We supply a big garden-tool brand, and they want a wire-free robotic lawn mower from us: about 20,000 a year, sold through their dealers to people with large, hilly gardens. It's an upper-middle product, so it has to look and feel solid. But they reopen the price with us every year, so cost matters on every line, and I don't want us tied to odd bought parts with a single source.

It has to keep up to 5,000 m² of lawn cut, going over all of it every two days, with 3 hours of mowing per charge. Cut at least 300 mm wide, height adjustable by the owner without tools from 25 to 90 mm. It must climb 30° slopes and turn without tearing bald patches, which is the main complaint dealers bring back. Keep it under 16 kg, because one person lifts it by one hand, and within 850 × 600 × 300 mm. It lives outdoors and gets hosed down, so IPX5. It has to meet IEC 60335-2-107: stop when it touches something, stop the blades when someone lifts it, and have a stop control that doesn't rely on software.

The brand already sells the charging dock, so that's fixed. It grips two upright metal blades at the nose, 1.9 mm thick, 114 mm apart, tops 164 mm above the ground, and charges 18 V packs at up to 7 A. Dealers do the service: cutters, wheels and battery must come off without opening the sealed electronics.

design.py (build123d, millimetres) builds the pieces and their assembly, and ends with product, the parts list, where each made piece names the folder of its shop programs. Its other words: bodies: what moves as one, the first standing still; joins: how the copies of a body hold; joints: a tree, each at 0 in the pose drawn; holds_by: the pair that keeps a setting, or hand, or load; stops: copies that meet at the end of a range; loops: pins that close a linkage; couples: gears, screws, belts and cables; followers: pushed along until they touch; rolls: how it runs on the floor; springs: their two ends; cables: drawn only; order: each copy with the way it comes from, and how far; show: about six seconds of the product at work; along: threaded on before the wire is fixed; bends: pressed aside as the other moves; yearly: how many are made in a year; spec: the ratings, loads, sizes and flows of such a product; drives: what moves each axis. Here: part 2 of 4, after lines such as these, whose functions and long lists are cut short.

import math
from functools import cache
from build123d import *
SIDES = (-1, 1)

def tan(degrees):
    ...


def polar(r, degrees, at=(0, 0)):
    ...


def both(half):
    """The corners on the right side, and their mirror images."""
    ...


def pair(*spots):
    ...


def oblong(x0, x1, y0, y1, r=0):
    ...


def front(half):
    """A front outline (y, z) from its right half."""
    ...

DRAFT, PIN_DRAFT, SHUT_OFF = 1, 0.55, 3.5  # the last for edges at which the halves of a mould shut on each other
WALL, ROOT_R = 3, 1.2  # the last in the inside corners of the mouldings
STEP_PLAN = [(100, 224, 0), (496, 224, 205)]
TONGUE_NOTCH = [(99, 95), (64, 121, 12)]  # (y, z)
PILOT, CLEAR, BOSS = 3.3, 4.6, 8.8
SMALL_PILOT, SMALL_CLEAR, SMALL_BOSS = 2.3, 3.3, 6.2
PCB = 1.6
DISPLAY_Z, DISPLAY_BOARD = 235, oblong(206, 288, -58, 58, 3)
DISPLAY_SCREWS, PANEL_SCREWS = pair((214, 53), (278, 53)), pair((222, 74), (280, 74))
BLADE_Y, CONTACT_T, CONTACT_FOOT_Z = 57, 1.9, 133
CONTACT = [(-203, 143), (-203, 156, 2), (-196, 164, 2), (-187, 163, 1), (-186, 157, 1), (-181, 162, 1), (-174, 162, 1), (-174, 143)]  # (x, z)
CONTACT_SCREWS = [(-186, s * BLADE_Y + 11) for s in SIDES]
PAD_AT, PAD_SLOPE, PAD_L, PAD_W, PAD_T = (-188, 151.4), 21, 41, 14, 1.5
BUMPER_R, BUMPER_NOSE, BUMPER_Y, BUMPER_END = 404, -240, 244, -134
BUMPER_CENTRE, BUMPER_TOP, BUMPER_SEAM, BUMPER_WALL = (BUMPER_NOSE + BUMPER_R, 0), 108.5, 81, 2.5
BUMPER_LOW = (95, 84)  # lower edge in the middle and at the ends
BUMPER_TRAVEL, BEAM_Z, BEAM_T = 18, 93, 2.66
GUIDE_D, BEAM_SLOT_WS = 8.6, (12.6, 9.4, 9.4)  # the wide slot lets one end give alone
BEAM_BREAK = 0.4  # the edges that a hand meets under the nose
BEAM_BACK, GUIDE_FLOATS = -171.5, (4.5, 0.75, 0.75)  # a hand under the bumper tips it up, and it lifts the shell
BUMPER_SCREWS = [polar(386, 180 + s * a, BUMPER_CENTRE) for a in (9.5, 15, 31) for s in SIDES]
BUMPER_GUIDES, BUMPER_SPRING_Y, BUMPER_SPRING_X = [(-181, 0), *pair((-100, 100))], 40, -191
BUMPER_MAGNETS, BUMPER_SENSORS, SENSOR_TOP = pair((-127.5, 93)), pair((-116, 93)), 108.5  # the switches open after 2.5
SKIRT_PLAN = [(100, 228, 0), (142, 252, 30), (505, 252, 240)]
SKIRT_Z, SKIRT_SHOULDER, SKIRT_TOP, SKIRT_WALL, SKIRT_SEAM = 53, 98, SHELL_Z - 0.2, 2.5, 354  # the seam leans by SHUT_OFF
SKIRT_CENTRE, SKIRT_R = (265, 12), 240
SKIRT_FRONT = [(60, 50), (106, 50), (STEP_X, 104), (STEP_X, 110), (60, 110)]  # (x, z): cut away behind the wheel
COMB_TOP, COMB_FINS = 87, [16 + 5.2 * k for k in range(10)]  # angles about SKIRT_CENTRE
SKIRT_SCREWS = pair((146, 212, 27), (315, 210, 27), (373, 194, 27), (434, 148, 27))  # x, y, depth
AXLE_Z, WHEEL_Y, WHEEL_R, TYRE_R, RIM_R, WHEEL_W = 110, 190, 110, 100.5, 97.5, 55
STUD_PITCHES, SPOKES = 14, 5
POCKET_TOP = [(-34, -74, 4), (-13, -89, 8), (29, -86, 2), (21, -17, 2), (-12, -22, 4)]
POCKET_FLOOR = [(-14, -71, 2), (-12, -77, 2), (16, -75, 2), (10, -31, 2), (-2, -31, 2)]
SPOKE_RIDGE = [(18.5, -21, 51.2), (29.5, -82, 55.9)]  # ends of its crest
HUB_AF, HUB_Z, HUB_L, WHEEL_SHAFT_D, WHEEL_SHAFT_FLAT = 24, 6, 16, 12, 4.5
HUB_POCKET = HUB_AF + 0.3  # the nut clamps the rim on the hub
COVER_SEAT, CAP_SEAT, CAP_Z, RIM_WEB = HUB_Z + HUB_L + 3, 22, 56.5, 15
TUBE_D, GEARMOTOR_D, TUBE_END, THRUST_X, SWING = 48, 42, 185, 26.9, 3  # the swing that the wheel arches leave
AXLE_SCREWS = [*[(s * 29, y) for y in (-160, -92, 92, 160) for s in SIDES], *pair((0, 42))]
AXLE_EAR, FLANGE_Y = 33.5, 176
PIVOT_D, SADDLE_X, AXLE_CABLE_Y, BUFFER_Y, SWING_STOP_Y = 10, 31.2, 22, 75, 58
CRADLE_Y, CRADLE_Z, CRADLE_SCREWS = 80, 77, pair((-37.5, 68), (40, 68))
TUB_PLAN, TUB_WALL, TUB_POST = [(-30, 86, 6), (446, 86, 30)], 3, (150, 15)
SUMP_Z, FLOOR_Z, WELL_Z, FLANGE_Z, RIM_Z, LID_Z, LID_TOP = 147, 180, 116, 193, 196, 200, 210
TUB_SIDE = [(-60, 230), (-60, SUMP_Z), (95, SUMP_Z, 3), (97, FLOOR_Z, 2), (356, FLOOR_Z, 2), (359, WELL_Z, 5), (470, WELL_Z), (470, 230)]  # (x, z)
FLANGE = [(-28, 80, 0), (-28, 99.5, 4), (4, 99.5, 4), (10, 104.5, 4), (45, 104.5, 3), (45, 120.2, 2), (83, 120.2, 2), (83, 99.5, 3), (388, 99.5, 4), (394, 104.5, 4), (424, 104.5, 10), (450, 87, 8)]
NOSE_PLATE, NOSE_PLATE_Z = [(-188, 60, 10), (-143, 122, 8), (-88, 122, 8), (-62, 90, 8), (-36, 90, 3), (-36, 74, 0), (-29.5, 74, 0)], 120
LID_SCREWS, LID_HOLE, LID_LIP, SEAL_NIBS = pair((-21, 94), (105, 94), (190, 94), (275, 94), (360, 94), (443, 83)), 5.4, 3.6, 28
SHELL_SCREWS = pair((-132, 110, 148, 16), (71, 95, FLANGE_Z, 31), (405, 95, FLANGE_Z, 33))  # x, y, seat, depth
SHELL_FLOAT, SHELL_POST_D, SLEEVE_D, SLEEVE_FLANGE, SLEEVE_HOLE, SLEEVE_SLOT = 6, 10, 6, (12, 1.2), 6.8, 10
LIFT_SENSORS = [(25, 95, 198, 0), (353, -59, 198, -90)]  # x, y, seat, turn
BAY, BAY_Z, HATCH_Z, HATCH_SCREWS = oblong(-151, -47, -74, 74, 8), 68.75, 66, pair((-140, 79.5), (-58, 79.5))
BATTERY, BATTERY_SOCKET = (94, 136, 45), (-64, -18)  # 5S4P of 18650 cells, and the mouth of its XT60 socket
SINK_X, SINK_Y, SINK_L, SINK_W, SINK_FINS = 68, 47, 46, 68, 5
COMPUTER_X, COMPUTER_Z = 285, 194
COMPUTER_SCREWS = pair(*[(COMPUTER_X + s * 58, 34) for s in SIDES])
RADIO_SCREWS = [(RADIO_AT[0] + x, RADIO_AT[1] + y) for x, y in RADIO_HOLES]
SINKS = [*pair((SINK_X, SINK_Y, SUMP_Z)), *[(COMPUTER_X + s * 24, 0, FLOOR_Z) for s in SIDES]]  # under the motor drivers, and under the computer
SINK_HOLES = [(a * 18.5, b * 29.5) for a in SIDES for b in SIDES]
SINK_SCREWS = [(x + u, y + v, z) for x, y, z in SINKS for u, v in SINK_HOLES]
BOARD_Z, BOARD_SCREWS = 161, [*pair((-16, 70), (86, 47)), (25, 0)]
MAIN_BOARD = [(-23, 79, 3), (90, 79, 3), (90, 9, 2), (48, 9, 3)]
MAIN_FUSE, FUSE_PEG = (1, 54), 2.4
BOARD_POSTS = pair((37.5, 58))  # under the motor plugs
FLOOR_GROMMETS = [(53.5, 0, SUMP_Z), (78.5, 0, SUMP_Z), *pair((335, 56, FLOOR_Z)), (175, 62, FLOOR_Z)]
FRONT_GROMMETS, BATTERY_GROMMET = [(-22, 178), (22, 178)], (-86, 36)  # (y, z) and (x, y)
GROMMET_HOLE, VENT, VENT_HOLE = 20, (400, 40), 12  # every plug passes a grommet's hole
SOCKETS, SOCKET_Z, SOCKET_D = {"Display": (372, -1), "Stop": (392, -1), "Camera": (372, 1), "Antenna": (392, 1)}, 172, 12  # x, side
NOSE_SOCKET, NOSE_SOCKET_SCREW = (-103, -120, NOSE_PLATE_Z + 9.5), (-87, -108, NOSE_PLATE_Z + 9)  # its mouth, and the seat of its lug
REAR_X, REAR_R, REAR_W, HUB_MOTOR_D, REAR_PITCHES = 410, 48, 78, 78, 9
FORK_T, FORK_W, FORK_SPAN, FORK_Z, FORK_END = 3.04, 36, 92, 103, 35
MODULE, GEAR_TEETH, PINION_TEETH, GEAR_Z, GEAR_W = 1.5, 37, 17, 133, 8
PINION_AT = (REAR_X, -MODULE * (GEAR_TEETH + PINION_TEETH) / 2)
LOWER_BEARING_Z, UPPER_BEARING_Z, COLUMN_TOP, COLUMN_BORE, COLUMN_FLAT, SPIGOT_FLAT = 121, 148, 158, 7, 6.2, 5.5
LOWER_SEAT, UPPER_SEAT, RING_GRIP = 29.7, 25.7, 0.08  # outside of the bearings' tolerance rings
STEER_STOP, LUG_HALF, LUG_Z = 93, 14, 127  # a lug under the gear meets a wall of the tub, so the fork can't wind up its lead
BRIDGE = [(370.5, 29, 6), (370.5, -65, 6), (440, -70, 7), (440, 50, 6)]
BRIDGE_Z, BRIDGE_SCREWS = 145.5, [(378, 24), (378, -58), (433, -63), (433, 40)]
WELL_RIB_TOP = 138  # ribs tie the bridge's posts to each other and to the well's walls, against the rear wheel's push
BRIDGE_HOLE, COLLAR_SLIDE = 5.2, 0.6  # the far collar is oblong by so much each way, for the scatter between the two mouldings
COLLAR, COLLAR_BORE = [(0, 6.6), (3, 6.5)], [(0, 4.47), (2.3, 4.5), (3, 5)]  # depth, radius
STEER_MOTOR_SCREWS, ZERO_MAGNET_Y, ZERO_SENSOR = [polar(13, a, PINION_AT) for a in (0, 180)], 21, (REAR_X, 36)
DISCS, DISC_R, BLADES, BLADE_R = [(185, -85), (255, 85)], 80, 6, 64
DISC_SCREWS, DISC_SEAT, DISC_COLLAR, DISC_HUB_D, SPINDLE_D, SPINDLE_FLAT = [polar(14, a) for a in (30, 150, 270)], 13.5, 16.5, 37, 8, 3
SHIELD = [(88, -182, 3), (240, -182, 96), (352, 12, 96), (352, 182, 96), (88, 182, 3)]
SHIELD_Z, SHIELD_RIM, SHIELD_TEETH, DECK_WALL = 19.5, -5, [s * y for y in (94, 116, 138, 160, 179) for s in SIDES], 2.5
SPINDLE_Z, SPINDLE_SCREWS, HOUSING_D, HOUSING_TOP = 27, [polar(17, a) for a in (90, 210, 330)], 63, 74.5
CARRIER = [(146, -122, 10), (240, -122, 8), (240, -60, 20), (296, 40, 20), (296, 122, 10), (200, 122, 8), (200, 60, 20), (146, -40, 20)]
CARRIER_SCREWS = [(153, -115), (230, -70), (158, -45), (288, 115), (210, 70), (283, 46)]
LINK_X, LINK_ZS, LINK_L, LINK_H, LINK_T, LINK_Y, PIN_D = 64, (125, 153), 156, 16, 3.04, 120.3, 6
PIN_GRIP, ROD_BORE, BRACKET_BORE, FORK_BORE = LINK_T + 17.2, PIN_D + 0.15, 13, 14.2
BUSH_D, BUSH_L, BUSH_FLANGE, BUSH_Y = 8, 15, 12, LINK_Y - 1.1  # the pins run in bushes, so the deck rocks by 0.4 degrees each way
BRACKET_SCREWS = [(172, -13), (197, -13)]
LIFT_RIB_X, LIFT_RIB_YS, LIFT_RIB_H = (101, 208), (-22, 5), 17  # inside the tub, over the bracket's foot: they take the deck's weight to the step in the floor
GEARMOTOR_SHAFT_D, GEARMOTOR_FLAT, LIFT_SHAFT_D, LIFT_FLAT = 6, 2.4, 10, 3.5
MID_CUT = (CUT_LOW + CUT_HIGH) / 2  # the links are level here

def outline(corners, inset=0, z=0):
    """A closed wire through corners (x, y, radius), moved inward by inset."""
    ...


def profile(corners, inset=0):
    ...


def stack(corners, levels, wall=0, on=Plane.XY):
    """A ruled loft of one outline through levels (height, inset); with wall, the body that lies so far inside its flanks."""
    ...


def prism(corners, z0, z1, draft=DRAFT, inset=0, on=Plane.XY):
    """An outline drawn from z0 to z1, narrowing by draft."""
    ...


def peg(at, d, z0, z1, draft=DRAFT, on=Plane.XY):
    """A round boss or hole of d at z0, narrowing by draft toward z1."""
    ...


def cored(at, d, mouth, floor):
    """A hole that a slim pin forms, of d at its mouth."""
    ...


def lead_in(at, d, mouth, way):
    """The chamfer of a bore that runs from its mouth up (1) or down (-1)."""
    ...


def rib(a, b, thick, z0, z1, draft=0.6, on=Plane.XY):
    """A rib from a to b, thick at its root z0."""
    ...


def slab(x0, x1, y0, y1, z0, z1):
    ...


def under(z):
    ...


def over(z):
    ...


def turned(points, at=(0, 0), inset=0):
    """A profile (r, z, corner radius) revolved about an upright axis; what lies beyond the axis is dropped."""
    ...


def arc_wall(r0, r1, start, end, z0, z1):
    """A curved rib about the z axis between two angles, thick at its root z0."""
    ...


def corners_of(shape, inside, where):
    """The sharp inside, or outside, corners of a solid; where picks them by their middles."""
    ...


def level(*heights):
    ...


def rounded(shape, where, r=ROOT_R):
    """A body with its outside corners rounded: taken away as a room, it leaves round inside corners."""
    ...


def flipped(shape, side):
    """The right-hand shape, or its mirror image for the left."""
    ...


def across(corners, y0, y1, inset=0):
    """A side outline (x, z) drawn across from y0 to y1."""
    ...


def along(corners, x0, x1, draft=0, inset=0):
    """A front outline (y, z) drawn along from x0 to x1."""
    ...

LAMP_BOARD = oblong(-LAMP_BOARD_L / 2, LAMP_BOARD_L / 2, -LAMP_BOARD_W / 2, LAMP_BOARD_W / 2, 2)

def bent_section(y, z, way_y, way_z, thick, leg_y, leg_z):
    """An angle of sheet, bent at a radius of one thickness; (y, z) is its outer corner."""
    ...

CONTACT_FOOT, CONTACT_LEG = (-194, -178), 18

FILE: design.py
@cache
def make_contact():
    """In the plane y = 0."""
    with BuildPart() as contact:
        add(across(CONTACT, -CONTACT_T / 2, CONTACT_T / 2))
        add(along(bent_section(-CONTACT_T / 2, CONTACT_FOOT_Z, 1, 1, CONTACT_T, CONTACT_LEG, CONTACT[0][1] - CONTACT_FOOT_Z), *CONTACT_FOOT))
        add(peg((CONTACT_SCREWS[1][0], CONTACT_SCREWS[1][1] - BLADE_Y), SMALL_CLEAR, 125, 140, 0), mode=Mode.SUBTRACT)
    return contact.part


PAD_SLOT = 33


@cache
def make_pad():
    with BuildPart() as pad:
        with BuildSketch():
            RectangleRounded(PAD_L, PAD_W, 5)
            RectangleRounded(PAD_SLOT, 3, 0.5, mode=Mode.SUBTRACT)
        extrude(amount=PAD_T)
    return pad.part


def bumper_below(lift=0):
    """All that lies under the bumper's lower edge."""
    middle, ends = (z + lift for z in BUMPER_LOW)
    return along(front([(270, 40), (270, ends - 2), (BUMPER_SEAM + 20, middle, 1200)]), -300, -100)


@cache
def bumper_body(wall=0):
    lean = math.radians(35.6)
    plan = [(BUMPER_END, BUMPER_Y, 3), (BUMPER_CENTRE[0] - (BUMPER_R - BUMPER_Y * math.sin(lean)) / math.cos(lean), BUMPER_Y, 5), (BUMPER_CENTRE[0] - BUMPER_R / math.cos(lean), 0, BUMPER_R)]
    with BuildPart() as body:
        add(stack(both(plan), [(78, -0.3), (104.5, 0.6), (110.5, 7)], wall))
        add(over(BUMPER_TOP - wall), mode=Mode.SUBTRACT)
        tongue = turned([(360, 100), (BUMPER_R - 2, 100), (BUMPER_R - 2, 104), (BUMPER_R - 12, 120), (360, 120)], BUMPER_CENTRE, wall)
        add(tongue & along(front(TONGUE_NOTCH), -300, -150, inset=2 + wall))
    return body.part


@cache
def make_bumper(side):
    """The middle cover (0) or an end."""
    y0, y1 = (BUMPER_SEAM + 0.2, 300) if side else (0.2 - BUMPER_SEAM, BUMPER_SEAM - 0.2)
    screws = [at for at in BUMPER_SCREWS if y0 < at[1] < y1]
    with BuildPart() as room:
        add(bumper_body(BUMPER_WALL))
        add([peg(at, BOSS, BEAM_Z + BEAM_T, 125, -DRAFT) for at in screws], mode=Mode.SUBTRACT)
    with BuildPart() as cover:
        add(bumper_body())
        add(room.part, mode=Mode.SUBTRACT)
        add([bumper_below(), peg(BUMPER_CENTRE, 2 * (BUMPER_R - (36 if side else 25)), 70, 130, -DRAFT)], mode=Mode.SUBTRACT)
        add(prism(oblong(-300, -100, y0, y1), 80, 130, DRAFT, -0.3), mode=Mode.INTERSECT)
        add([cored(at, PILOT, BEAM_Z + BEAM_T, BUMPER_TOP - 2 if side else 116) for at in screws], mode=Mode.SUBTRACT)
    return flipped(cover.part, side or 1)


@cache
def skirt_body(wall=0):
    top = [(100, 225, 0), (142, 225.5, 30), (497, 225.5, 206)]
    sections = [outline(both(SKIRT_PLAN), wall - 4, SKIRT_Z - wall), outline(both(SKIRT_PLAN), 1 + wall, SKIRT_SHOULDER - wall * 0.7), outline(both(top), wall * 0.4, SKIRT_TOP - wall)]
    return Solid.make_loft(sections, ruled=True)


def comb_notch(grow=0):
    side = across([(300, 45), (345, COMB_TOP, 12), (600, COMB_TOP), (600, 45)], 0, 300, -grow)
    return side & along([(64, 45), (80, COMB_TOP + 2), (300, COMB_TOP + 2), (300, 45)], 250, 600, inset=-grow)


def comb():
    """The set-back wall in the skirt's notch, and its fins."""
    r = SKIRT_R - 15
    section = Plane.XZ * profile([(r - 1, SKIRT_Z + 2), (r + 1, SKIRT_Z + 2), (r + 1.6, SKIRT_TOP - 1), (r - 1.6, SKIRT_TOP - 1)])
    wall = Rot(0, 0, 12) * Solid.revolve(section, 70, Axis.Z) & Solid.make_box(300, 300, 200, Plane((0, 0, 0)))
    blade = across([(r, SKIRT_Z), (r + 11, SKIRT_Z), (r + 13.5, COMB_TOP), (r + 12.5, SKIRT_TOP), (r, SKIRT_TOP)], -3, 3) & rib((r - 5, 0), (r + 20, 0), 3.2, SKIRT_TOP, SKIRT_Z - 1)
    return [Pos(*SKIRT_CENTRE) * shape for shape in (wall, *[Rot(0, 0, a) * blade for a in COMB_FINS])]


@cache
def whole_skirt():
    with BuildPart() as room:
        add(skirt_body(SKIRT_WALL))
        add([flipped(comb_notch(), s) for s in SIDES])
        add([flipped(shape, s) for s in SIDES for shape in comb()], mode=Mode.SUBTRACT)
    with BuildPart() as skirt:
        add(skirt_body())
        add(room.part, mode=Mode.SUBTRACT)
        add([prism(both([(60, 224, 0), STEP_PLAN[1]]), 100, 110, 0, 20), across(SKIRT_FRONT, -300, 300)], mode=Mode.SUBTRACT)
        add([peg(at, CLEAR, 100, 110, 0) for at in SKIRT_SCREWS], mode=Mode.SUBTRACT)
    return skirt.part


def skirt_share(side):
    """The room of the tail (0) or of the right side."""
    low, high, seam, end = SKIRT_Z - 1, 110, SKIRT_SEAM + (-0.25 if side else 0.25), 100 if side else 600
    return across([(seam, low), (end, low), (end, high), (seam - (high - low) * tan(SHUT_OFF), high)], 0 if side else -300, 300)


@cache
def make_skirt(side):
    with BuildPart() as skirt:
        add(whole_skirt())
        add(skirt_share(side), mode=Mode.INTERSECT)
    return flipped(skirt.part, side or 1)


# ---------------------------------------------------------------- wheels and axle
def d_section(d, flat, z0, z1, draft=0):
    """A round with one flat, which looks toward +x."""
    return peg((0, 0), d, z0, z1, draft).cut(prism(oblong(flat, d, -d, d), z0, z1, -draft))


def hexagon(af):
    return [(*polar(af / math.sqrt(3), 60 * k), 1) for k in range(6)]


def radial(degrees, z):
    """A plane whose z points away from the wheel's axis."""
    return Plane((0, 0, z), x_dir=(0, 0, 1), z_dir=(*polar(1, degrees), 0))


@cache
def make_rim():
    with BuildPart() as rim:
        with BuildSketch(Plane.XZ):
            add(profile([(8, RIM_WEB), (RIM_R - 3.1, RIM_WEB), (RIM_R - 2.8, 0), (TYRE_R, 0), (TYRE_R, 3), (RIM_R + 0.4, 3), (RIM_R - 0.2, WHEEL_W), (RIM_R - 2.6, WHEEL_W),
                         (RIM_R - 3.1, RIM_WEB + 2.6), (8, RIM_WEB + 2.6)]))
        revolve(axis=Axis.Z)
        add([prism(hexagon(HUB_AF + 6.4), RIM_WEB + 1, z) for z in (HUB_Z, COVER_SEAT)])
        add([rib(polar(14.5, a), polar(RIM_R - 2.6, a), 2.2, RIM_WEB + 1, z) for a in range(30, 390, 30) for z in (HUB_Z + 1, COVER_SEAT - 1)])
        fillet(corners_of(rim.part, True, lambda at: HUB_Z + 2 < at.Z < COVER_SEAT - 2), ROOT_R)
        add([prism(hexagon(HUB_POCKET), 0, HUB_Z + HUB_L, 0), prism(hexagon(HUB_POCKET + 1), HUB_Z, HUB_Z + 0.7, 40), peg((0, 0), 8.6, 0, 40, 0)], mode=Mode.SUBTRACT)
    return rim.part


@cache
def make_tyre():
    edge, middle = WHEEL_W - 0.5, (WHEEL_W + 2.5) / 2
    stud = prism(oblong(-6, 6, -5.6, 5.6, 4), TYRE_R - 1, WHEEL_R - 0.4, 16)
    twins = [prism(oblong(s * 10 - 7, s * 10 + 7, -6.2, 6.2, 4.5), TYRE_R, WHEEL_R, 20) for s in SIDES]
    saddle = prism(oblong(-10, 10, -4.5, 4.5), TYRE_R, WHEEL_R - 4.5, 27)
    with BuildPart() as tyre:
        with BuildSketch(Plane.XZ):
            add(profile([(RIM_R + 0.4, 3), (TYRE_R, 3), (TYRE_R + 2, middle, 150), (TYRE_R, edge, 1), (RIM_R - 0.2 + 0.3 / (WHEEL_W - 3), edge)]))
        revolve(axis=Axis.Z)
        pitch = 360 / STUD_PITCHES
        add([radial(k * pitch - 90, middle) * shape for k in range(STUD_PITCHES) for shape in (*twins, saddle)])
        add([radial((k + 0.5) * pitch - 90, middle + s * 19.2) * stud for k in range(STUD_PITCHES) for s in SIDES])
    return tyre.part


@cache
def cover_body(wall=0):
    pocket = Solid.make_loft([outline(POCKET_FLOOR, -wall * 0.6, 43.5 - wall), outline(POCKET_TOP, -wall * 0.8, 57 - wall)], ruled=True)
    with BuildPart() as body:
        add(turned([(-10, 30), (RIM_R - 2.9, 30), (RIM_R - 3.2, WHEEL_W - 0.5, wall and wall + 2), (89, WHEEL_W + 0.2), (26, 50), (16, CAP_Z, 2), (-10, CAP_Z)], inset=wall))
        add([Rot(0, 0, 360 / SPOKES * k) * pocket for k in range(SPOKES)], mode=Mode.SUBTRACT)
    return body.part


@cache
def make_wheel_cover():
    with BuildPart() as cover:
        add(cover_body())
        add([cover_body(2.2), under(36), turned(oblong(90, 100, 20, 47))], mode=Mode.SUBTRACT)
        add([Rot(0, 0, 360 / SPOKES * k) * rib((3.5, -31), (3.5, -76), 2.4, 43, 46, 10) for k in range(SPOKES)])
        run = Vector(SPOKE_RIDGE[1]) - Vector(SPOKE_RIDGE[0])
        ridge = rib((0, 0), (run.length, 0), 2.6, -2, 0, 8, Plane(SPOKE_RIDGE[0], x_dir=run, z_dir=run.cross(Vector(0, 0, 1).cross(run))))
        add([Rot(0, 0, 360 / SPOKES * k) * ridge for k in range(SPOKES)])
        add(peg((0, 0), CAP_SEAT + 4.8, 55, COVER_SEAT))
        fillet(corners_of(cover.part, True, lambda at: math.hypot(at.X, at.Y) < 15), ROOT_R)
        add([peg((0, 0), CAP_SEAT, 48, 60, 0), peg((0, 0), CAP_SEAT, 48, COVER_SEAT + 2.5), peg((0, 0), 8.6, 0, 40, 0)], mode=Mode.SUBTRACT)
    return cover.part


@cache
def make_hub_cap():
    """A soft plug; its ribs are 0.6 over the seat's diameter."""
    seat = CAP_SEAT / 2 - 0.1
    with BuildPart() as cap:
        with BuildSketch(Plane.XZ):
            add(profile([(0, CAP_Z), (seat - 2, CAP_Z), (seat - 1.8, 49.5), (seat - 0.5, 49.5), (seat, 50.5), (seat + 0.06, CAP_Z), (14, CAP_Z), (13.9, 58, 0.8), (0, 58.2)]))
        revolve(axis=Axis.Z)
        add([peg(polar(seat - 0.5, a), 1.9, CAP_Z + 0.2, 50.8) for a in range(0, 360, 30)])
    return cap.part


@cache
def make_wheel_hub():
    with BuildPart() as hub:
        with BuildSketch(Plane.XY.offset(HUB_Z)):
            add(profile(hexagon(HUB_AF)))
        extrude(amount=HUB_L)
        add(d_section(WHEEL_SHAFT_D + 0.05, WHEEL_SHAFT_FLAT + 0.03, 0, 30), mode=Mode.SUBTRACT)
    return hub.part


def axle_room():
    """The tube's ends lean."""
    return prism(oblong(-THRUST_X - 1, THRUST_X + 1, -TUBE_END, TUBE_END), 0, 40, SHUT_OFF)


@cache
def make_axle_half(upper):
    """With z = 0 on the joint face. The screws come through the lower half into the upper."""
    r, lip, ears, inside = TUBE_D / 2, THRUST_X - 0.5, AXLE_SCREWS[:-2], AXLE_SCREWS[-2:]
    with BuildPart() as room:
        add(peg((0, 0), GEARMOTOR_D, -200, 200, 0, Plane.XZ))
        add([prism(oblong(-r, r, s * FLANGE_Y - 3.2, s * FLANGE_Y + 3.2), 0, r + 0.1, 0.6, -0.1) for s in SIDES])
        add([*[rib((s * 16.4, -12), (s * 16.4, 12), 3.2, r, 0) for s in SIDES], *[rib((-r, s * 68), (r, s * 68), 3, r, 0) for s in SIDES],
             *[peg(at, BOSS if upper else 14, 0, r, -DRAFT) for at in inside]], mode=Mode.SUBTRACT)
    with BuildPart() as half:
        add(peg((0, 0), TUBE_D, -190, 190, 0, Plane.XZ) & axle_room())
        add([flipped(prism([(-lip, 83, 0), (-AXLE_EAR, 87, 3), (-AXLE_EAR, 172, 0), (AXLE_EAR, 172, 0), (AXLE_EAR, 87, 3), (lip, 83, 0)], 0, 3, 0), s) for s in SIDES])
        fillet(corners_of(half.part, True, level(3)), 1)
        add([slab(-lip, lip, -83, 83, 0, 3), *[prism(oblong(-r - 3, r + 3, s * FLANGE_Y - 6, s * FLANGE_Y + 6, 2), 0, r + 3) for s in SIDES]])
        add(peg((0, 0), 19, -THRUST_X, THRUST_X, 0, Plane.YZ) & over(0))
        if upper:
            hoop = peg((0, 0), TUBE_D + 6, -190, 190, 0, Plane.XZ)
            add([*[peg(at, BOSS - 0.2, 2.5, 12) for at in ears], *[rib((-40, y), (40, y), 2.8, 0, 30) & hoop for _, y in ears[::2]]])
        add(room.part, mode=Mode.SUBTRACT)
        add([peg((0, 0), PIVOT_D + 2, -40, 40, 0, Plane.YZ), *[peg((s * AXLE_CABLE_Y, 0), 6, 10, 40, 0, Plane.YZ) for s in SIDES],
             *[peg((12, 0), 7, s * 64, s * 72, 0, Plane.XZ) for s in SIDES]], mode=Mode.SUBTRACT)
        if upper:
            add([*[cored(at, PILOT, 0, 13) for at in ears], *[cored(at, PILOT, 0, r - 3) for at in inside]], mode=Mode.SUBTRACT)
        else:
            add([*[peg(at, CLEAR, 0, 4, 0) for at in AXLE_SCREWS], *[peg(at, 9, 3, 30, -DRAFT) for at in inside]], mode=Mode.SUBTRACT)
    return half.part


def saddle_notches():
    return [peg((0, AXLE_Z), PIVOT_D + 0.1, -35, 35, 0, Plane.YZ), *[peg((s * AXLE_CABLE_Y, AXLE_Z), 11, 20, 35, 0, Plane.YZ) for s in SIDES]]


def cradle_room():
    """The cradle's ends lean."""
    return prism(oblong(-SADDLE_X - 3, SADDLE_X + 3, -CRADLE_Y, CRADLE_Y), AXLE_Z, 70, SHUT_OFF)


@cache
def make_cradle():
    with BuildPart() as cradle:
        add(across([(-SADDLE_X, AXLE_Z), (-SADDLE_X + 0.6, CRADLE_Z, 8), (SADDLE_X - 0.6, CRADLE_Z, 8), (SADDLE_X, AXLE_Z)], -90, 90))
        add(cradle_room(), mode=Mode.INTERSECT)
        add([prism(oblong(s * 29.5, x + s * 5, y - 8, y + 8, 3), AXLE_Z, AXLE_Z - 3, 0) for x, y in CRADLE_SCREWS for s in [math.copysign(1, x)]])
        inner = SADDLE_X - WALL
        add(across([(-inner, AXLE_Z), (-inner + 0.55, CRADLE_Z + WALL, 5), (inner - 0.55, CRADLE_Z + WALL, 5), (inner, AXLE_Z)], -90, 90), mode=Mode.SUBTRACT)
        add([*saddle_notches(), *[peg(at, CLEAR, 100, 115, 0) for at in CRADLE_SCREWS], prism(oblong(-8, 18, -9, 9, 8), 76, 81, 0)], mode=Mode.SUBTRACT)
    return cradle.part


def pin_profile(d, head, head_h, grip, groove, clip):
    """A headed pin with a groove for an E-clip; z = 0 under the head, the shank toward -z."""
    end = -grip - clip - 2
    return [(0, head_h), (head / 2, head_h, 0.4), (head / 2, 0), (d / 2, 0), (d / 2, -grip), (groove / 2, -grip), (groove / 2, -grip - clip - 0.05), (d / 2, -grip - clip - 0.05),
            (d / 2, end + 0.4), (d / 2 - 0.4, end), (0, end)]


AXLE_PIN = (PIVOT_D - 0.05, 14, 3, 2 * SADDLE_X + 0.3, 8, 1)
LINK_PIN = (PIN_D - 0.04, 10, 2, PIN_GRIP, 5, 0.7)


@cache
def make_pin(sizes):
    with BuildPart() as pin:
        with BuildSketch(Plane.XZ):
            add(profile(pin_profile(*sizes)))
        revolve(axis=Axis.Z)
    return pin.part


# ---------------------------------------------------------------- chassis
@cache
def tub_body(wall=0):
    with BuildPart() as body:
        add(prism(both(TUB_PLAN), FLANGE_Z + 3 * wall, 100, DRAFT, wall * (1 - 3 * tan(DRAFT))))
        add(across(TUB_SIDE, -100, 100, wall), mode=Mode.INTERSECT)
    return body.part


def sink_window(x, y, z):
    return prism(oblong(x - 14, x + 14, y - 25, y + 25, 4), z - 1, z + 4, 0)


def bush_bores(x, heights, side, reach):
    """What a slide forms for the links' bushes: a bore, and a flat seat for the flange."""
    return [peg((x, z), d, -side * start, -side * reach, 0, Plane.XZ) for z in heights for d, start in ((BUSH_D - 0.05, 101), (BUSH_FLANGE + 0.4, BUSH_Y))]


def side_bores(side, reach):
    """All that the tub's slide on that side forms."""
    sockets = [peg((x, SOCKET_Z), SOCKET_D + 0.3, -side * 82, -side * reach, 0, Plane.XZ) for x, s in SOCKETS.values() if s == side]
    return [*bush_bores(LINK_X, LINK_ZS, side, reach), *sockets]


def sleeve_hole(x, y, z, _):
    length, r = (SLEEVE_HOLE if x == SHELL_SCREWS[2][0] else SLEEVE_SLOT) / 2, SLEEVE_HOLE / 2
    return peg((x, y), SLEEVE_HOLE, z - 3, z, 0) if length == r else prism(oblong(x - length, x + length, y - r, y + r, r - 0.05), z - 3, z, 0)


def front_bores():
    return [peg(at, GROMMET_HOLE, -35, -25, 0, Plane.YZ) for at in FRONT_GROMMETS]


def front_wall_room():
    """The front wall's ends lean in toward the axle."""
    return prism(oblong(-60, 0, -CRADLE_Y, CRADLE_Y), FLANGE_Z, 100, SHUT_OFF)


SWING_STOP_Z = AXLE_Z + TUBE_D / 2 + (SWING_STOP_Y + 1.5) * tan(SWING) + 0.05

@cache
def make_tub():
    plate, sump, floor, well = NOSE_PLATE_Z + 0.5, SUMP_Z + 1, FLOOR_Z + 1, WELL_Z + 1
    shoulders, stop = [BEAM_Z + BEAM_T + play for play in GUIDE_FLOATS], STEER_STOP + LUG_HALF
    ties = [*[(BRIDGE_SCREWS[k - 1], BRIDGE_SCREWS[k]) for k in range(3)], *[((x, y), (x + math.copysign(25, x - REAR_X), y)) for x, y in BRIDGE_SCREWS]]
    with BuildPart() as tub:
        add([tub_body(), prism(both(TUB_PLAN), FLANGE_Z, RIM_Z), prism(both(FLANGE), FLANGE_Z - 3, FLANGE_Z, 0)])
        # outriggers for the deck links
        add([flipped(shape, s) for s in SIDES for shape in (
            *[rib((LINK_X - 17, y), (LINK_X + 17, y), 3.8, FLANGE_Z - 2.5, LINK_ZS[0] - 8) for y in (105.5, 118.2)],
            *[rib((LINK_X + x, 83), (LINK_X + x, 119), 3.2, FLANGE_Z - 2.5, SUMP_Z + 6) for x in (-16, 16)])])
        fillet(corners_of(tub.part, True, lambda at: SUMP_Z + 10 < at.Z < FLANGE_Z - 2 and abs(at.Y) < 118), ROOT_R)
        # the front wall runs down as the axle's front saddle, and carries the nose plate
        wall = [(-30.05, FLANGE_Z), (-SADDLE_X - 0.1, NOSE_PLATE_Z + 1.5), (-SADDLE_X, AXLE_Z), (-28.3, AXLE_Z), (-27.8, sump), (-28.5, sump), (-28.5, FLANGE_Z)]
        add(across(wall, -90, 90) & front_wall_room())
        add([prism(both(NOSE_PLATE), NOSE_PLATE_Z, NOSE_PLATE_Z + 3, 0), rib((SADDLE_X - 1.45, -CRADLE_Y), (SADDLE_X - 1.45, CRADLE_Y), 3.7, sump, AXLE_Z)])
        gusset = [(-29, plate), (-29, 162), (-38, 162), (-168, plate + 4), (-168, plate)]
        add([across(gusset, y - 2, y + 2) & rib((-175, y), (-25, y), 2.8, plate, 170) for y in (-58, -14, 14, 58)])
        add(prism(BAY, plate, BAY_Z, 0.6, -1.8).cut(prism(BAY, plate, 60, -0.6, 1.8)))
        x0, x1, y0, y1 = BAY[0][0], BAY[2][0], BAY[0][1], BAY[2][1]
        gap_x, gap_y = (x1 - x0 - BATTERY[0]) / 2 - 0.2, (y1 - y0 - BATTERY[1]) / 2 - 0.2
        guides = [*[((x, y), (x + s * gap_x, y)) for x, s in ((x0, 1), (x1, -1)) for y in (-30, 30)], *[((x, y), (x, y + s * gap_y)) for y, s in ((y0, 1), (y1, -1)) for x in (x0 + 25, x1 - 25)]]
        add([rib(a, b, 2.6, plate, BAY_Z + 8) for a, b in guides])
        fillet(corners_of(tub.part, True, lambda at: at.X < -30.5 or at.X > 0 and level(SUMP_Z)(at)), ROOT_R)
        add([*[peg((0, s * BUFFER_Y), 16.4, sump, SUMP_Z - 4) for s in SIDES], *[rib((-29, s * SWING_STOP_Y), (SADDLE_X - 2, s * SWING_STOP_Y), 3.2, sump, SWING_STOP_Z) for s in SIDES]])
        add(tub_body(TUB_WALL), mode=Mode.SUBTRACT)
        add([*[peg(at, BOSS + 0.4, FLANGE_Z - 0.5, LID_Z) for at in LID_SCREWS],
             *[peg(at, 21.4, plate, at[2]) for at in SHELL_SCREWS[:2]], peg(NOSE_SOCKET_SCREW, SMALL_BOSS + 0.4, plate, NOSE_SOCKET_SCREW[2]),
             rib(*[(NOSE_SOCKET[0] + s * 9, NOSE_SOCKET[1] + 25.2) for s in SIDES], 2.2, plate, NOSE_PLATE_Z + 6),
             *[shape for (x, y, z, turn), foot in zip(LIFT_SENSORS, (FLANGE_Z - 0.5, floor)) for shape in
               (peg((x, y), SMALL_BOSS + 0.8, foot, z), Location((x, y), turn) * peg((-9, 6.4), 3.5, z + 2, foot, -DRAFT))],
             *[peg(at, BOSS + 0.8, sump if at[0] > 0 else plate, AXLE_Z, 0.6) for at in CRADLE_SCREWS],
             *[rib((SADDLE_X - 1, y), (x - 3, y), 2.6, sump, AXLE_Z + 1) for x, y in CRADLE_SCREWS[2:]],
             *[peg(at, BOSS + 1, plate, HATCH_Z, 0.6) for at in HATCH_SCREWS], *[rib((x, y), (x, math.copysign(y1, y)), BOSS - 0.4, plate, BAY_Z + 1.5) for x, y in HATCH_SCREWS],
             *[shape for (x, y), z in zip(BUMPER_GUIDES, shoulders) for shape in
               (peg((x, y), GUIDE_D + 3.2, plate, z, 0.6), peg((x, y), GUIDE_D, z + 0.5, BEAM_Z - 0.25, PIN_DRAFT), rib((x, y), (x + 19 if y else x0, y), 2.6, plate, z + 1))],
             rib(*pair((BUMPER_GUIDES[0][0], 12)), 2.6, plate, shoulders[0] + 0.25),
             *[rib((x0 - 5, y), (x0, y), 2.6, plate, BEAM_Z - 6) for y in [a * BUMPER_SPRING_Y + b * 7.4 for a in SIDES for b in SIDES]],  # seats of the bumper's springs
             *[peg((x - 9, y + math.copysign(6.2, y)), 3.6, plate, SENSOR_TOP - 4) for x, y in BUMPER_SENSORS],
             *[peg(at, SMALL_BOSS + 0.4, plate, SENSOR_TOP) for at in BUMPER_SENSORS],
             *[peg(at, SMALL_BOSS + 0.4, at[2] + 1, at[2] + 9) for at in SINK_SCREWS], *[peg(at, SMALL_BOSS + 0.4, sump, BOARD_Z) for at in BOARD_SCREWS],
             *[peg(at, SMALL_BOSS + 0.4, floor, COMPUTER_Z) for at in (*COMPUTER_SCREWS, *RADIO_SCREWS)], *[peg(at, BOSS + 0.4, floor, FLOOR_Z + 14) for at in BRACKET_SCREWS],
             *[Location(at, 90) * peg((0, 0), BOSS + 0.6, well, BRIDGE_Z, 0.6) for at in BRIDGE_SCREWS], peg((REAR_X, 0), LOWER_SEAT + 6, well, LOWER_BEARING_Z + 9.5), peg(TUB_POST, 6.4, floor, LID_Z),
             *[rib((x, -84), (x, 84), 2.2, floor, FLOOR_Z + 6) for x in (110, 140, 208)], *[peg(at, 3.6, sump, BOARD_Z) for at in BOARD_POSTS],
             *[rib(*[(x, y) for x in LIFT_RIB_X], 2.6, floor, FLOOR_Z + LIFT_RIB_H) for y in LIFT_RIB_YS],
             *[rib(*[(x, y) for y in LIFT_RIB_YS], 2.6, floor, FLOOR_Z + LIFT_RIB_H - 4) for x, _ in BRACKET_SCREWS],
             *[rib((140, s * 41), (352, s * 41), 2.6, floor, FLOOR_Z + 7) for s in SIDES], Pos(REAR_X, 0) * arc_wall(22.8, 25.9, 90 + stop, 450 - stop, well, LUG_Z + 4)])
        add([rib(a, b, 2.2, well, WELL_RIB_TOP) & tub_body(TUB_WALL / 2) for a, b in ties])
        floors = level(WELL_Z + TUB_WALL, NOSE_PLATE_Z + 3, SUMP_Z + TUB_WALL, FLOOR_Z + TUB_WALL)
        fillet(corners_of(tub.part, True, lambda at: floors(at) or level(SUMP_Z)(at) and at.X < SADDLE_X), ROOT_R)  # the heat sinks' gaskets need the floor flat
        fillet(corners_of(tub.part, True, lambda at: level(NOSE_PLATE_Z)(at) and (at.X < x0 or abs(at.Y) > y1 + 14)), 1)
        add([*saddle_notches(), *side_bores(-1, 125), *side_bores(1, 125), *front_bores(), *[sink_window(*at) for at in SINKS],
             *[peg((0, s * BUFFER_Y), 11.7, SUMP_Z, SUMP_Z - 5, 0) for s in SIDES],
             peg((REAR_X, 0), LOWER_SEAT - RING_GRIP, WELL_Z, LOWER_BEARING_Z + 7, 0), lead_in((REAR_X, 0), LOWER_SEAT, WELL_Z, 1), peg((REAR_X, 0), 24, WELL_Z, 140, 0),
             *[cored(at, PILOT, LID_Z, FLANGE_Z - 4) for at in LID_SCREWS],
             *[peg(at, 16, NOSE_PLATE_Z, at[2] - 3) for at in SHELL_SCREWS[:2]], *[sleeve_hole(*at) for at in SHELL_SCREWS],
             *[cored(at, SMALL_PILOT, at[2], at[2] - deep) for at, deep in zip((NOSE_SOCKET_SCREW, *LIFT_SENSORS), (8, 9, 15))],
             *[cored(at, PILOT, AXLE_Z, AXLE_Z + 13) for at in CRADLE_SCREWS], *[cored(at, 5.4, SUMP_Z + 4, AXLE_Z + 15) for at in CRADLE_SCREWS[2:]],
             *[cored(at, PILOT, HATCH_Z, HATCH_Z + 16) for at in HATCH_SCREWS], *[cored(at, 5.6, NOSE_PLATE_Z + 3, HATCH_Z + 19) for at in HATCH_SCREWS],
             *[cored(at, PILOT, BEAM_Z - 0.25, 125) for at in BUMPER_GUIDES], *[cored(at, SMALL_PILOT, SENSOR_TOP, 125) for at in BUMPER_SENSORS],
             *[cored(at, SMALL_PILOT, at[2], at[2] + 7.2) for at in SINK_SCREWS], *[cored(at, SMALL_PILOT, BOARD_Z, SUMP_Z + 2) for at in BOARD_SCREWS],
             *[cored(at, SMALL_PILOT, COMPUTER_Z, FLOOR_Z + 3) for at in (*COMPUTER_SCREWS, *RADIO_SCREWS)], *[cored(at, PILOT, FLOOR_Z, FLOOR_Z + 12) for at in BRACKET_SCREWS],
             *[cored(at, PILOT, BRIDGE_Z, BRIDGE_Z - 13) for at in BRIDGE_SCREWS], *[cored(at, 5, WELL_Z, BRIDGE_Z - 15) for at in BRIDGE_SCREWS],
             *[peg(at, GROMMET_HOLE, at[2], at[2] + 4, 0) for at in (*FLOOR_GROMMETS, (*BATTERY_GROMMET, NOSE_PLATE_Z))]], mode=Mode.SUBTRACT)
    return tub.part


def lid_body(wall=0):
    return prism(both(TUB_PLAN), FLANGE_Z if wall else LID_Z, LID_TOP - wall, DRAFT, LID_LIP + wall * 0.9)


def lid_ear(at, z1=LID_Z + 3, width=11.5, draft=0):
    """A tab that runs from the lid's edge out round a screw."""
    inward = (Vector(min(at[0], TUB_PLAN[1][0] - TUB_PLAN[1][2]), math.copysign(TUB_PLAN[1][1] - TUB_PLAN[1][2], at[1])) - Vector(*at)).normalized()
    return [peg(at, width, LID_Z, z1, draft), rib(at, tuple(Vector(*at) + inward * 9), width, LID_Z, z1, draft)]


@cache
def make_lid():
    nibs = outline(both(TUB_PLAN), -0.6)
    with BuildPart() as lid:
        add(prism(both(TUB_PLAN), FLANGE_Z + 1, LID_Z + 3, DRAFT, -3))
        add([shape for at in LID_SCREWS for shape in lid_ear(at)])
        add(prism(both(TUB_PLAN), FLANGE_Z, LID_Z, DRAFT, -1.4), mode=Mode.SUBTRACT)
        add([lid_body(), prism(both(TUB_PLAN), LID_Z, FLANGE_Z + 1, DRAFT, LID_LIP)])
        add([peg(tuple(nibs.position_at((k + 0.5) / SEAL_NIBS)), 2.6, LID_Z + 0.5, RIM_Z + 0.5, 2) for k in range(SEAL_NIBS)])  # they pinch the seal against the lip
        add(lid_body(TUB_WALL), mode=Mode.SUBTRACT)
        add([*[peg(at, LID_HOLE, LID_Z, LID_Z + 4, 0) for at in LID_SCREWS], peg(VENT, VENT_HOLE, LID_Z, LID_TOP, 0)], mode=Mode.SUBTRACT)
    return lid.part


LID_SEAL = (-0.3, LID_LIP + 0.15, 6)  # outer and inner inset from the tub's wall, thickness


@cache
def make_lid_seal():
    """Closed-cell foam, so that the lid doesn't bow. Drawn free: it is stretched over the lid's lip, and the tub's rim squeezes it by a third."""
    with BuildPart() as seal:
        with BuildSketch():
            add(profile(both(TUB_PLAN), LID_SEAL[0]))
            add(profile(both(TUB_PLAN), LID_SEAL[1]), mode=Mode.SUBTRACT)
        extrude(amount=LID_SEAL[2])
    return seal.part


HATCH = oblong(-156.5, -41.5, -86, 86, 8)


@cache
def make_hatch():
    with BuildPart() as hatch:
        add(prism(HATCH, HATCH_Z, HATCH_Z - 2.8, 0))
        add(prism(BAY, HATCH_Z - 2, HATCH_Z - 5, 3, 0).cut(prism(BAY, HATCH_Z - 2, HATCH_Z - 6, -3, 2.2)))
        add([rib(*pair((x, 77)), 2.6, HATCH_Z - 1, HATCH_Z + 13, DRAFT) for x in (HATCH[0][0] + 1.7, HATCH[1][0] - 1.7)])
        add([peg(at, CLEAR, 60, 70, 0) for at in HATCH_SCREWS], mode=Mode.SUBTRACT)
    return hatch.part


HATCH_GASKET = (-1.1, 4.8, 4)  # outer and inner inset from the bay's wall, thickness
BATTERY_PAD, BATTERY_PAD_X = (36, 90, 12), -18


@cache
def make_hatch_gasket():
    with BuildPart() as gasket:
        with BuildSketch():
            add(profile(BAY, HATCH_GASKET[0]))
            add(profile(BAY, HATCH_GASKET[1]), mode=Mode.SUBTRACT)
        extrude(amount=HATCH_GASKET[2])
    return gasket.part


@cache
def make_flat(length, width, thick):
    with BuildPart() as pad:
        with BuildSketch():
            RectangleRounded(length, width, 3)
        extrude(amount=thick)
    return pad.part


SINK_TOP, THERMAL_PAD = BOARD_Z - 1.2 - SUMP_Z, (21, 43, 2)
THERMAL_GAP = 1.5  # over the pad's seat; the pad is a soft gap filler
SINK_GASKET = ((38, 60, 9), (28, 50, 4), 2)  # outline, window, thickness; it lies inside the screws, whose holes are blind
SINK_STOP_D, SINK_STOP_H = 5.4, 1.3  # the stops round its screws set the squeeze of gasket and pad
SINK_BOSS = oblong(-13.5, 13.5, -24.5, 24.5, 4)


@cache
def make_heat_sink():
    """With z = 0 on the tub's underside."""
    with BuildPart() as sink:
        add(prism(oblong(-SINK_L / 2, SINK_L / 2, -SINK_W / 2, SINK_W / 2, 4), -SINK_STOP_H, -3.8, 3))
        add([prism(SINK_BOSS, -SINK_STOP_H, SINK_TOP, 2), *[peg(at, SINK_STOP_D, 0, -SINK_STOP_H, -3) for at in SINK_HOLES]])
        add(prism(SINK_BOSS, -4, SINK_TOP - 3.5, 3, 2.4), mode=Mode.SUBTRACT)
        ys = [(k - (SINK_FINS - 1) / 2) * 11.2 for k in range(SINK_FINS)]
        add([*[rib((-20, y), (20, y), 3, -3, -22, 2) for y in ys], *[rib((-12, y), (12, y), 3, -3, SINK_TOP - 2, -1.5) & prism(SINK_BOSS, -4, SINK_TOP, 2, 0.5) for y in ys]])
        seat = oblong(-THERMAL_PAD[0] / 2, THERMAL_PAD[0] / 2, -THERMAL_PAD[1] / 2, THERMAL_PAD[1] / 2, 3)
        add([prism(seat, BOARD_Z - SUMP_Z - THERMAL_GAP, SINK_TOP + 1, -5, -0.1), *[peg(at, SMALL_CLEAR, -5, 0, 0) for at in SINK_HOLES]], mode=Mode.SUBTRACT)
    return sink.part


@cache
def make_sink_gasket():
    with BuildPart() as gasket:
        with BuildSketch():
            RectangleRounded(*SINK_GASKET[0])
            RectangleRounded(*SINK_GASKET[1], mode=Mode.SUBTRACT)
        extrude(amount=SINK_GASKET[2])
    return gasket.part


@cache
def make_board(corners, screws=(), *pegs):
    with BuildPart() as board:
        with BuildSketch():
            add(profile(corners))
            for d, at in (*[(3.2, at) for at in screws], *pegs):
                with Locations(at):
                    Circle(d / 2, mode=Mode.SUBTRACT)
        extrude(amount=PCB)
    return board.part


def make_main_board():
    return make_board(tuple(both(MAIN_BOARD)), tuple(BOARD_SCREWS), (FUSE_PEG, MAIN_FUSE))


def make_display_board():
    return make_board(tuple(DISPLAY_BOARD), tuple(DISPLAY_SCREWS))


def make_lamp_board():
    return make_board(tuple(LAMP_BOARD))


def beam_outline():
    """The bumper's carrier: a bow, a tongue with two spring seats, and two arms."""
    bow = [polar(395, 180 - a, BUMPER_CENTRE) for a in (2.5, 7.5, 12.5, 17.5, 22.5, 27.5, 33)]
    y, seat = BUMPER_SPRING_Y, BUMPER_SPRING_X
    spring = [(BEAM_BACK, y + 10, 1.5), (seat, y + 10, 1.5), (seat, y + 4.4), (seat + 18, y + 3.6, 1.5), (seat + 18, y - 3.6, 1.5), (seat, y - 4.4), (seat, y - 10, 1.5), (BEAM_BACK, y - 10, 1.5)]
    return both([*bow[:-1], (*bow[-1], 2), (*polar(376, 180 - 33, BUMPER_CENTRE), 2), (-150, 142, 20), (-90, 114, 4), (-90, 88, 4), (BEAM_BACK, 88, 3), *spring])


BEAM_SLOTS = [(w, (x - (w - GUIDE_D) / 2, y), (x - BUMPER_TRAVEL + (w - GUIDE_D) / 2, y)) for w, (x, y) in zip(BEAM_SLOT_WS, BUMPER_GUIDES)]
DRIVER_HOLE, DRIVER_HOLES = 10, [at[:2] for at in SHELL_SCREWS[:2]]  # they pass the driver for the shell
BEAM_WINDOWS = [[(-222, s * 14, 4), (-217, s * 54, 4), (-201, s * 54, 4), (-201, s * 14, 4)] for s in SIDES]


@cache
def make_bumper_beam():
    with BuildPart() as beam:
        with BuildSketch():
            add(profile(beam_outline()))
            add([profile(window) for window in BEAM_WINDOWS], mode=Mode.SUBTRACT)
            with Locations(*DRIVER_HOLES):
                Circle(DRIVER_HOLE / 2, mode=Mode.SUBTRACT)
            for width, a, b in BEAM_SLOTS:
                with Locations(((a[0] + b[0]) / 2, a[1])):
                    SlotCenterToCenter(a[0] - b[0], width, mode=Mode.SUBTRACT)
        extrude(amount=BEAM_T, dir=(0, 0, 1))
        chamfer(beam.edges().group_by(Axis.Z)[0], BEAM_BREAK)
        with Locations(*BUMPER_SCREWS):
            Hole(CLEAR / 2)
    return beam.part


# ---------------------------------------------------------------- steering
def gear_profile(teeth):
    """Involute teeth of 20 degrees with 0.15 of backlash; one tooth points along +x."""
    pitch = MODULE * teeth / 2
    base, root, tip = pitch * math.cos(math.radians(20)), pitch - 1.25 * MODULE, pitch + MODULE

    def half(r):
        roll = math.acos(min(base / r, 1))
        return math.degrees((math.pi * MODULE / 2 - 0.15) / (2 * pitch) + tan(20) - math.radians(20) - math.tan(roll) + roll)

    start, edges = max(base, root), []
    radii = (start, (start + tip) / 2, tip)
    for k in range(teeth):
        a, b = 360 * k / teeth, 360 * (k + 1) / teeth
        rise, fall = [polar(r, a - half(r)) for r in radii], [polar(r, a + half(r)) for r in reversed(radii)]
        gap = [fall[-1], *([polar(root, a + half(root)), polar(root, b - half(root))] if root < base else []), polar(start, b - half(start))]
        edges += [Edge.make_three_point_arc(*rise), Edge.make_line(rise[-1], fall[0]), Edge.make_three_point_arc(*fall), *[Edge.make_line(p, q) for p, q in zip(gap, gap[1:])]]
    return Face(Wire(edges))


@cache
def make_steering_gear():
    """With a tooth toward +x, the pinion's side, the magnet and the stop lug opposite, and the flat toward +y."""
    with BuildPart() as gear:
        with BuildSketch(Plane.XY.offset(GEAR_Z)):
            add(gear_profile(GEAR_TEETH))
        extrude(amount=GEAR_W)
        add([turned([(8, z), (23, z), (23.2, end), (8, end)]) for z, end in ((GEAR_Z + 2.5, GEAR_Z), (GEAR_Z + GEAR_W - 2.5, GEAR_Z + GEAR_W))], mode=Mode.SUBTRACT)
        middle = GEAR_Z + GEAR_W / 2
        add([peg((0, 0), 19.4, middle, LOWER_BEARING_Z + 7), peg((0, 0), 19.4, middle, UPPER_BEARING_Z - 0.5), peg((-ZERO_MAGNET_Y, 0), 9, middle, GEAR_Z + GEAR_W),
             arc_wall(23.3, 25.7, 180 - LUG_HALF, 180 + LUG_HALF, GEAR_Z + 0.5, LUG_Z)])
        add([*[Rot(0, 0, 90) * d_section(COLUMN_DS[2] + 0.03, COLUMN_FLAT + 0.02, middle, z, -PIN_DRAFT) for z in (120, 150)],
             peg((-ZERO_MAGNET_Y, 0), 6.1, GEAR_Z + GEAR_W - 3, 150, 0)], mode=Mode.SUBTRACT)
    return gear.part


@cache
def make_pinion():
    with BuildPart() as pinion:
        with BuildSketch(Plane.XY.offset(GEAR_Z - 1)):
            add(gear_profile(PINION_TEETH))
        extrude(amount=GEAR_W + 2)
        add(d_section(GEARMOTOR_SHAFT_D + 0.04, GEARMOTOR_FLAT + 0.03, 120, 150), mode=Mode.SUBTRACT)
    return pinion.part


COLUMN_SHOULDER, COLUMN_FLAT_Z, COLUMN_CLIP = FORK_Z + FORK_T, LOWER_BEARING_Z + 7, UPPER_BEARING_Z + 6
COLUMN_DS = (14, 18, 15, 12, 10)  # spigot, collar, lower seat, upper seat, groove
COLUMN_SLOT = (6.35, 110.4, 112.6, 1)  # the wheel's lead goes in here: width, centres of its ends, floor


@cache
def make_column():
    with BuildPart() as column:
        with BuildSketch(Plane.XZ):
            bore, spigot, collar, lower, upper, groove = (d / 2 for d in (COLUMN_BORE, *COLUMN_DS))
            add(profile([(bore, FORK_Z), (spigot, FORK_Z), (spigot, COLUMN_SHOULDER), (collar, COLUMN_SHOULDER), (collar, LOWER_BEARING_Z - 0.5), (collar - 0.5, LOWER_BEARING_Z),
                         (lower, LOWER_BEARING_Z), (lower, UPPER_BEARING_Z - 0.3), (lower - 0.3, UPPER_BEARING_Z), (upper, UPPER_BEARING_Z), (upper, COLUMN_CLIP), (groove, COLUMN_CLIP),
                         (groove, COLUMN_CLIP + 1.3), (upper, COLUMN_CLIP + 1.3), (upper, COLUMN_TOP - 0.5), (upper - 0.5, COLUMN_TOP), (bore + 0.5, COLUMN_TOP), (bore, COLUMN_TOP - 0.5)]))
        revolve(axis=Axis.Z)
        add([slab(-10, 10, COLUMN_FLAT, 10, COLUMN_FLAT_Z, UPPER_BEARING_Z), slab(-10, 10, SPIGOT_FLAT, 10, FORK_Z, COLUMN_SHOULDER)], mode=Mode.SUBTRACT)
        width, z0, z1, floor = COLUMN_SLOT
        with BuildSketch(Plane.XZ.offset(-floor)):
            with Locations((0, (z0 + z1) / 2)):
                SlotCenterToCenter(z1 - z0, width, rotation=90)
        extrude(amount=-10, mode=Mode.SUBTRACT)
    return column.part


FORK_LEG = [(-FORK_W / 2, FORK_Z - 10), (-12, FORK_END, 4), (-4.1, FORK_END, 1), (-4.1, REAR_R + 5.1, 1), (4.1, REAR_R + 5.1, 1), (4.1, FORK_END, 1), (12, FORK_END, 4), (FORK_W / 2, FORK_Z - 10)]


def fork_hole():
    """A D whose flat looks toward +x and clocks the column."""
    r = FORK_BORE / 2
    edge = math.degrees(math.acos((SPIGOT_FLAT + 0.05) / r))
    return both([(*polar(r, edge), 0), (*polar(r / math.cos(math.radians(45 - edge / 2)), 45 + edge / 2), r - 0.05), (-r, r, r - 0.05)])


@cache
def make_fork():
    y, top = FORK_SPAN / 2, FORK_Z + FORK_T
    with BuildPart() as fork:
        add(along(front([(y, FORK_Z, FORK_T), (y, FORK_Z - 10), (y + FORK_T, FORK_Z - 10), (y + FORK_T, top, 2 * FORK_T)]), -FORK_W / 2, FORK_W / 2))
        add([across(FORK_LEG, s * y, s * (y + FORK_T)) for s in SIDES])
        add(prism(fork_hole(), FORK_Z - 1, top + 1, 0), mode=Mode.SUBTRACT)
    return fork.part


@cache
def make_bridge():
    top = BRIDGE_Z + 3
    with BuildPart() as bridge:
        add(prism(BRIDGE, BRIDGE_Z, top, 0))
        add([peg((REAR_X, 0), UPPER_SEAT + 5.6, BRIDGE_Z + 1, UPPER_BEARING_Z + 6), peg(ZERO_SENSOR, SMALL_BOSS + 0.4, BRIDGE_Z + 1, BRIDGE_Z - 6.5),
             peg((REAR_X - 6.2, ZERO_SENSOR[1] - 9), 3.2, top - 1, top + 4)])
        # two collars fit over bosses of the tub: the round one sets the upper bearing over the lower, and the oblong one, which points at it, keeps the bridge from turning
        far, near = BRIDGE_SCREWS[1::2]
        add(turned([(r, BRIDGE_Z - depth) for depth, r in (*COLLAR, *COLLAR_BORE[::-1])], near))
        outside, bore = ([outline(oblong(-r - COLLAR_SLIDE, r + COLLAR_SLIDE, -r, r, r - 0.05), z=BRIDGE_Z - depth) for depth, r in levels] for levels in (COLLAR, COLLAR_BORE))
        add(Plane(far, x_dir=Vector(near) - Vector(far), z_dir=(0, 0, 1)) * Solid.make_loft(outside, ruled=True).cut(Solid.make_loft(bore, ruled=True)))
        add([peg((REAR_X, 0), UPPER_SEAT - RING_GRIP, UPPER_BEARING_Z, 160, 0), lead_in((REAR_X, 0), UPPER_SEAT, UPPER_BEARING_Z + 6, -1), peg((REAR_X, 0), 21, 140, 160, 0),
             peg(PINION_AT, 12.1, 140, 160, 0), lead_in(PINION_AT, 12.1, top, -1), cored(ZERO_SENSOR, SMALL_PILOT, top, top - 7.7),
             *[peg(at, BRIDGE_HOLE, 140, 160, 0) for at in BRIDGE_SCREWS], *[peg(at, 3.4, 140, 160, 0) for at in STEER_MOTOR_SCREWS]], mode=Mode.SUBTRACT)
    return bridge.part


@cache
def make_rear_tyre():
    r, pitch = REAR_R - 5, 360 / REAR_PITCHES
    stud = prism(oblong(-7.5, 7.5, -5.5, 5.5, 4), r - 1.5, REAR_R - 0.2, 25)
    bar = prism(oblong(-21, 21, -6, 6, 4.5), r - 1.5, REAR_R, 28).cut(across([(-5, REAR_R - 2), (5, REAR_R - 2), (9, REAR_R + 1), (-9, REAR_R + 1)], -9, 9))
    with BuildPart() as tyre:
        with BuildSketch(Plane.XZ):
            add(profile([(HUB_MOTOR_D / 2 + 0.05, -REAR_W / 2), (r, -REAR_W / 2, 1.5), (r, REAR_W / 2, 1.5), (HUB_MOTOR_D / 2 + 0.05, REAR_W / 2)]))
        revolve(axis=Axis.Z)
        add([*[radial(k * pitch - 90, 0) * bar for k in range(REAR_PITCHES)], *[radial((k + 0.5) * pitch - 90, s * 29) * stud for k in range(REAR_PITCHES) for s in SIDES]])
    return tyre.part


# ---------------------------------------------------------------- cutting deck
def shield_body(wall=0):
    with BuildPart() as body:
        add(prism(SHIELD, SHIELD_RIM - wall, SHIELD_Z - wall, DRAFT, wall - 1))
        add([peg(at, 52 - 2 * wall, SHIELD_Z - 5, SPINDLE_Z - wall * 1.2, 2) for at in DISCS])
    return body.part


@cache
def make_shield():
    with BuildPart() as shield:
        add(shield_body())
        add(rounded(shield_body(DECK_WALL), lambda at: at.Z > SHIELD_RIM), mode=Mode.SUBTRACT)
        tooth = [(87.5, SHIELD_RIM + 0.3), (88, SHIELD_RIM - 10), (91, SHIELD_RIM - 10), (93.5, SHIELD_Z - 1), (88.5, SHIELD_Z - 1)]
        add([across(tooth, y - 3, y + 3) & rib((80, y), (100, y), 3.4, SHIELD_Z, SHIELD_RIM - 11) for y in SHIELD_TEETH])
        add([*[peg(at, 18, 15, 30, 0) for at in DISCS], *[peg(at, CLEAR, 15, 30, 0) for at in CARRIER_SCREWS],
             *[peg((x + u, y + v), 4.5, 15, 30, 0) for x, y in DISCS for u, v in SPINDLE_SCREWS]], mode=Mode.SUBTRACT)
        # the discs draw cooling air down past the motors
        slot = Solid.revolve(Plane.XZ * profile(oblong(26.2, 28.8, SHIELD_Z - DECK_WALL - 1, SHIELD_Z + 1)), 70, Axis.Z)
        add([Location(at, a) * slot for at in DISCS for a in (55, 175, 295)], mode=Mode.SUBTRACT)
    return shield.part


POST_X, POST_ZS, LEAD_Z = LINK_X + LINK_L, [z - MID_CUT for z in LINK_ZS], 42


def carrier_body(wall=0):
    """The motor housings, the posts for the links, and a hollow tie between each two."""
    return [*[peg(at, HOUSING_D - 2 * wall, SHIELD_Z - wall, HOUSING_TOP - wall) for at in DISCS],
            *[flipped(prism(oblong(POST_X - 11, POST_X + 11, 103.4, 120.5, 4), SHIELD_Z - wall, POST_ZS[1] + 9 - wall, 0.6, wall), s) for s in SIDES],
            *[rib((POST_X + s * 3, s * 114), at, 13 - 2 * wall, SHIELD_Z - wall, HOUSING_TOP - 2 - wall) for s, at in zip(SIDES, DISCS)]]


def lead_slots():
    """A slot in each housing and in the plate behind it, open downward: the carrier comes down over the motors' leads."""
    low, high = SHIELD_Z - 1, LEAD_Z + 4
    lean = (high - low) * tan(SHUT_OFF)
    return [along([(y - 3.4 - lean, low), (y + 3.4 + lean, low), (y + 3.4, high, 3), (y - 3.4, high, 3)], x + 24, x + 70) for x, y in DISCS]


@cache
def make_carrier():
    top = SHIELD_Z + DECK_WALL
    with BuildPart() as carrier:
        add([prism(CARRIER, SHIELD_Z, top, 0), *carrier_body()])
        add([*[peg(at, BOSS + 0.4, top - 1, top + 9) for at in CARRIER_SCREWS], *[rib((DISCS[0][0] + x, DISCS[0][1]), (DISCS[1][0] + x, DISCS[1][1]), 2.2, top - 1, top + 6) for x in (-18, 18)]])
        fillet(corners_of(carrier.part, True, lambda at: at.Z < HOUSING_TOP - 5 and abs(at.Z - top - 6) > 0.1), ROOT_R)
        add([rounded(room, lambda at: at.Z > HOUSING_TOP - 10) for room in carrier_body(DECK_WALL)], mode=Mode.SUBTRACT)
        add([*[bore for s in SIDES for bore in bush_bores(POST_X, POST_ZS, s, 125)], *lead_slots(), *[cored(at, PILOT, SHIELD_Z, 40) for at in CARRIER_SCREWS],
             *[peg(polar(16, a, at), 8, HOUSING_TOP - 4, HOUSING_TOP + 1, 0) for at in DISCS for a in range(0, 360, 60)]], mode=Mode.SUBTRACT)
    return carrier.part


BLADE_SPOTS = [polar(BLADE_R, 360 / BLADES * k) for k in range(BLADES)]


@cache
def make_disc():
    with BuildPart() as disc:
        with BuildSketch(Plane.XZ):
            add(profile([(0, 5), (8.7, 5, 2), (9, DISC_SEAT - 2.5), (22, DISC_SEAT - 2.5, 10), (52, 2, 20), (DISC_R, 2), (DISC_R - 0.3, 4.5), (52.4, 4.5, 18), (22.4, DISC_SEAT, 12),
                         (6.7, DISC_SEAT), (6.5, 7.2), (0, 7.2)]))
        revolve(axis=Axis.Z)
        pilot = DISC_HUB_D / 2 + 0.05  # a collar centres the disc on its hub
        add(turned([(pilot, DISC_SEAT - 1), (pilot + 3, DISC_SEAT - 1), (pilot + 2.9, DISC_COLLAR), (pilot + 0.5, DISC_COLLAR), (pilot, DISC_COLLAR - 0.6)]))
        add([*[peg(at, 10.4, 3, 9) for at in BLADE_SPOTS], *[peg(at, 12, 2.5, 1.2, 20) for at in BLADE_SPOTS]])
        add([*[peg(at, 5, 0, 10, 0) for at in BLADE_SPOTS], *[peg(at, 4.4, 5, 20, 0) for at in DISC_SCREWS]], mode=Mode.SUBTRACT)
    return disc.part


@cache
def make_disc_hub(tapped=True):
    with BuildPart() as hub:
        with Locations((0, 0, DISC_SEAT)):
            Cylinder(DISC_HUB_D / 2, 6, align=(Align.CENTER, Align.CENTER, Align.MIN))
            Cylinder(7.5, SPINDLE_Z - 1 - DISC_SEAT, align=(Align.CENTER, Align.CENTER, Align.MIN))
        add(d_section(SPINDLE_D + 0.04, SPINDLE_FLAT + 0.03, 0, 40), mode=Mode.SUBTRACT)
        if tapped:
            with Locations(*DISC_SCREWS):
                Cylinder(2, 60, mode=Mode.SUBTRACT)
    return hub.part
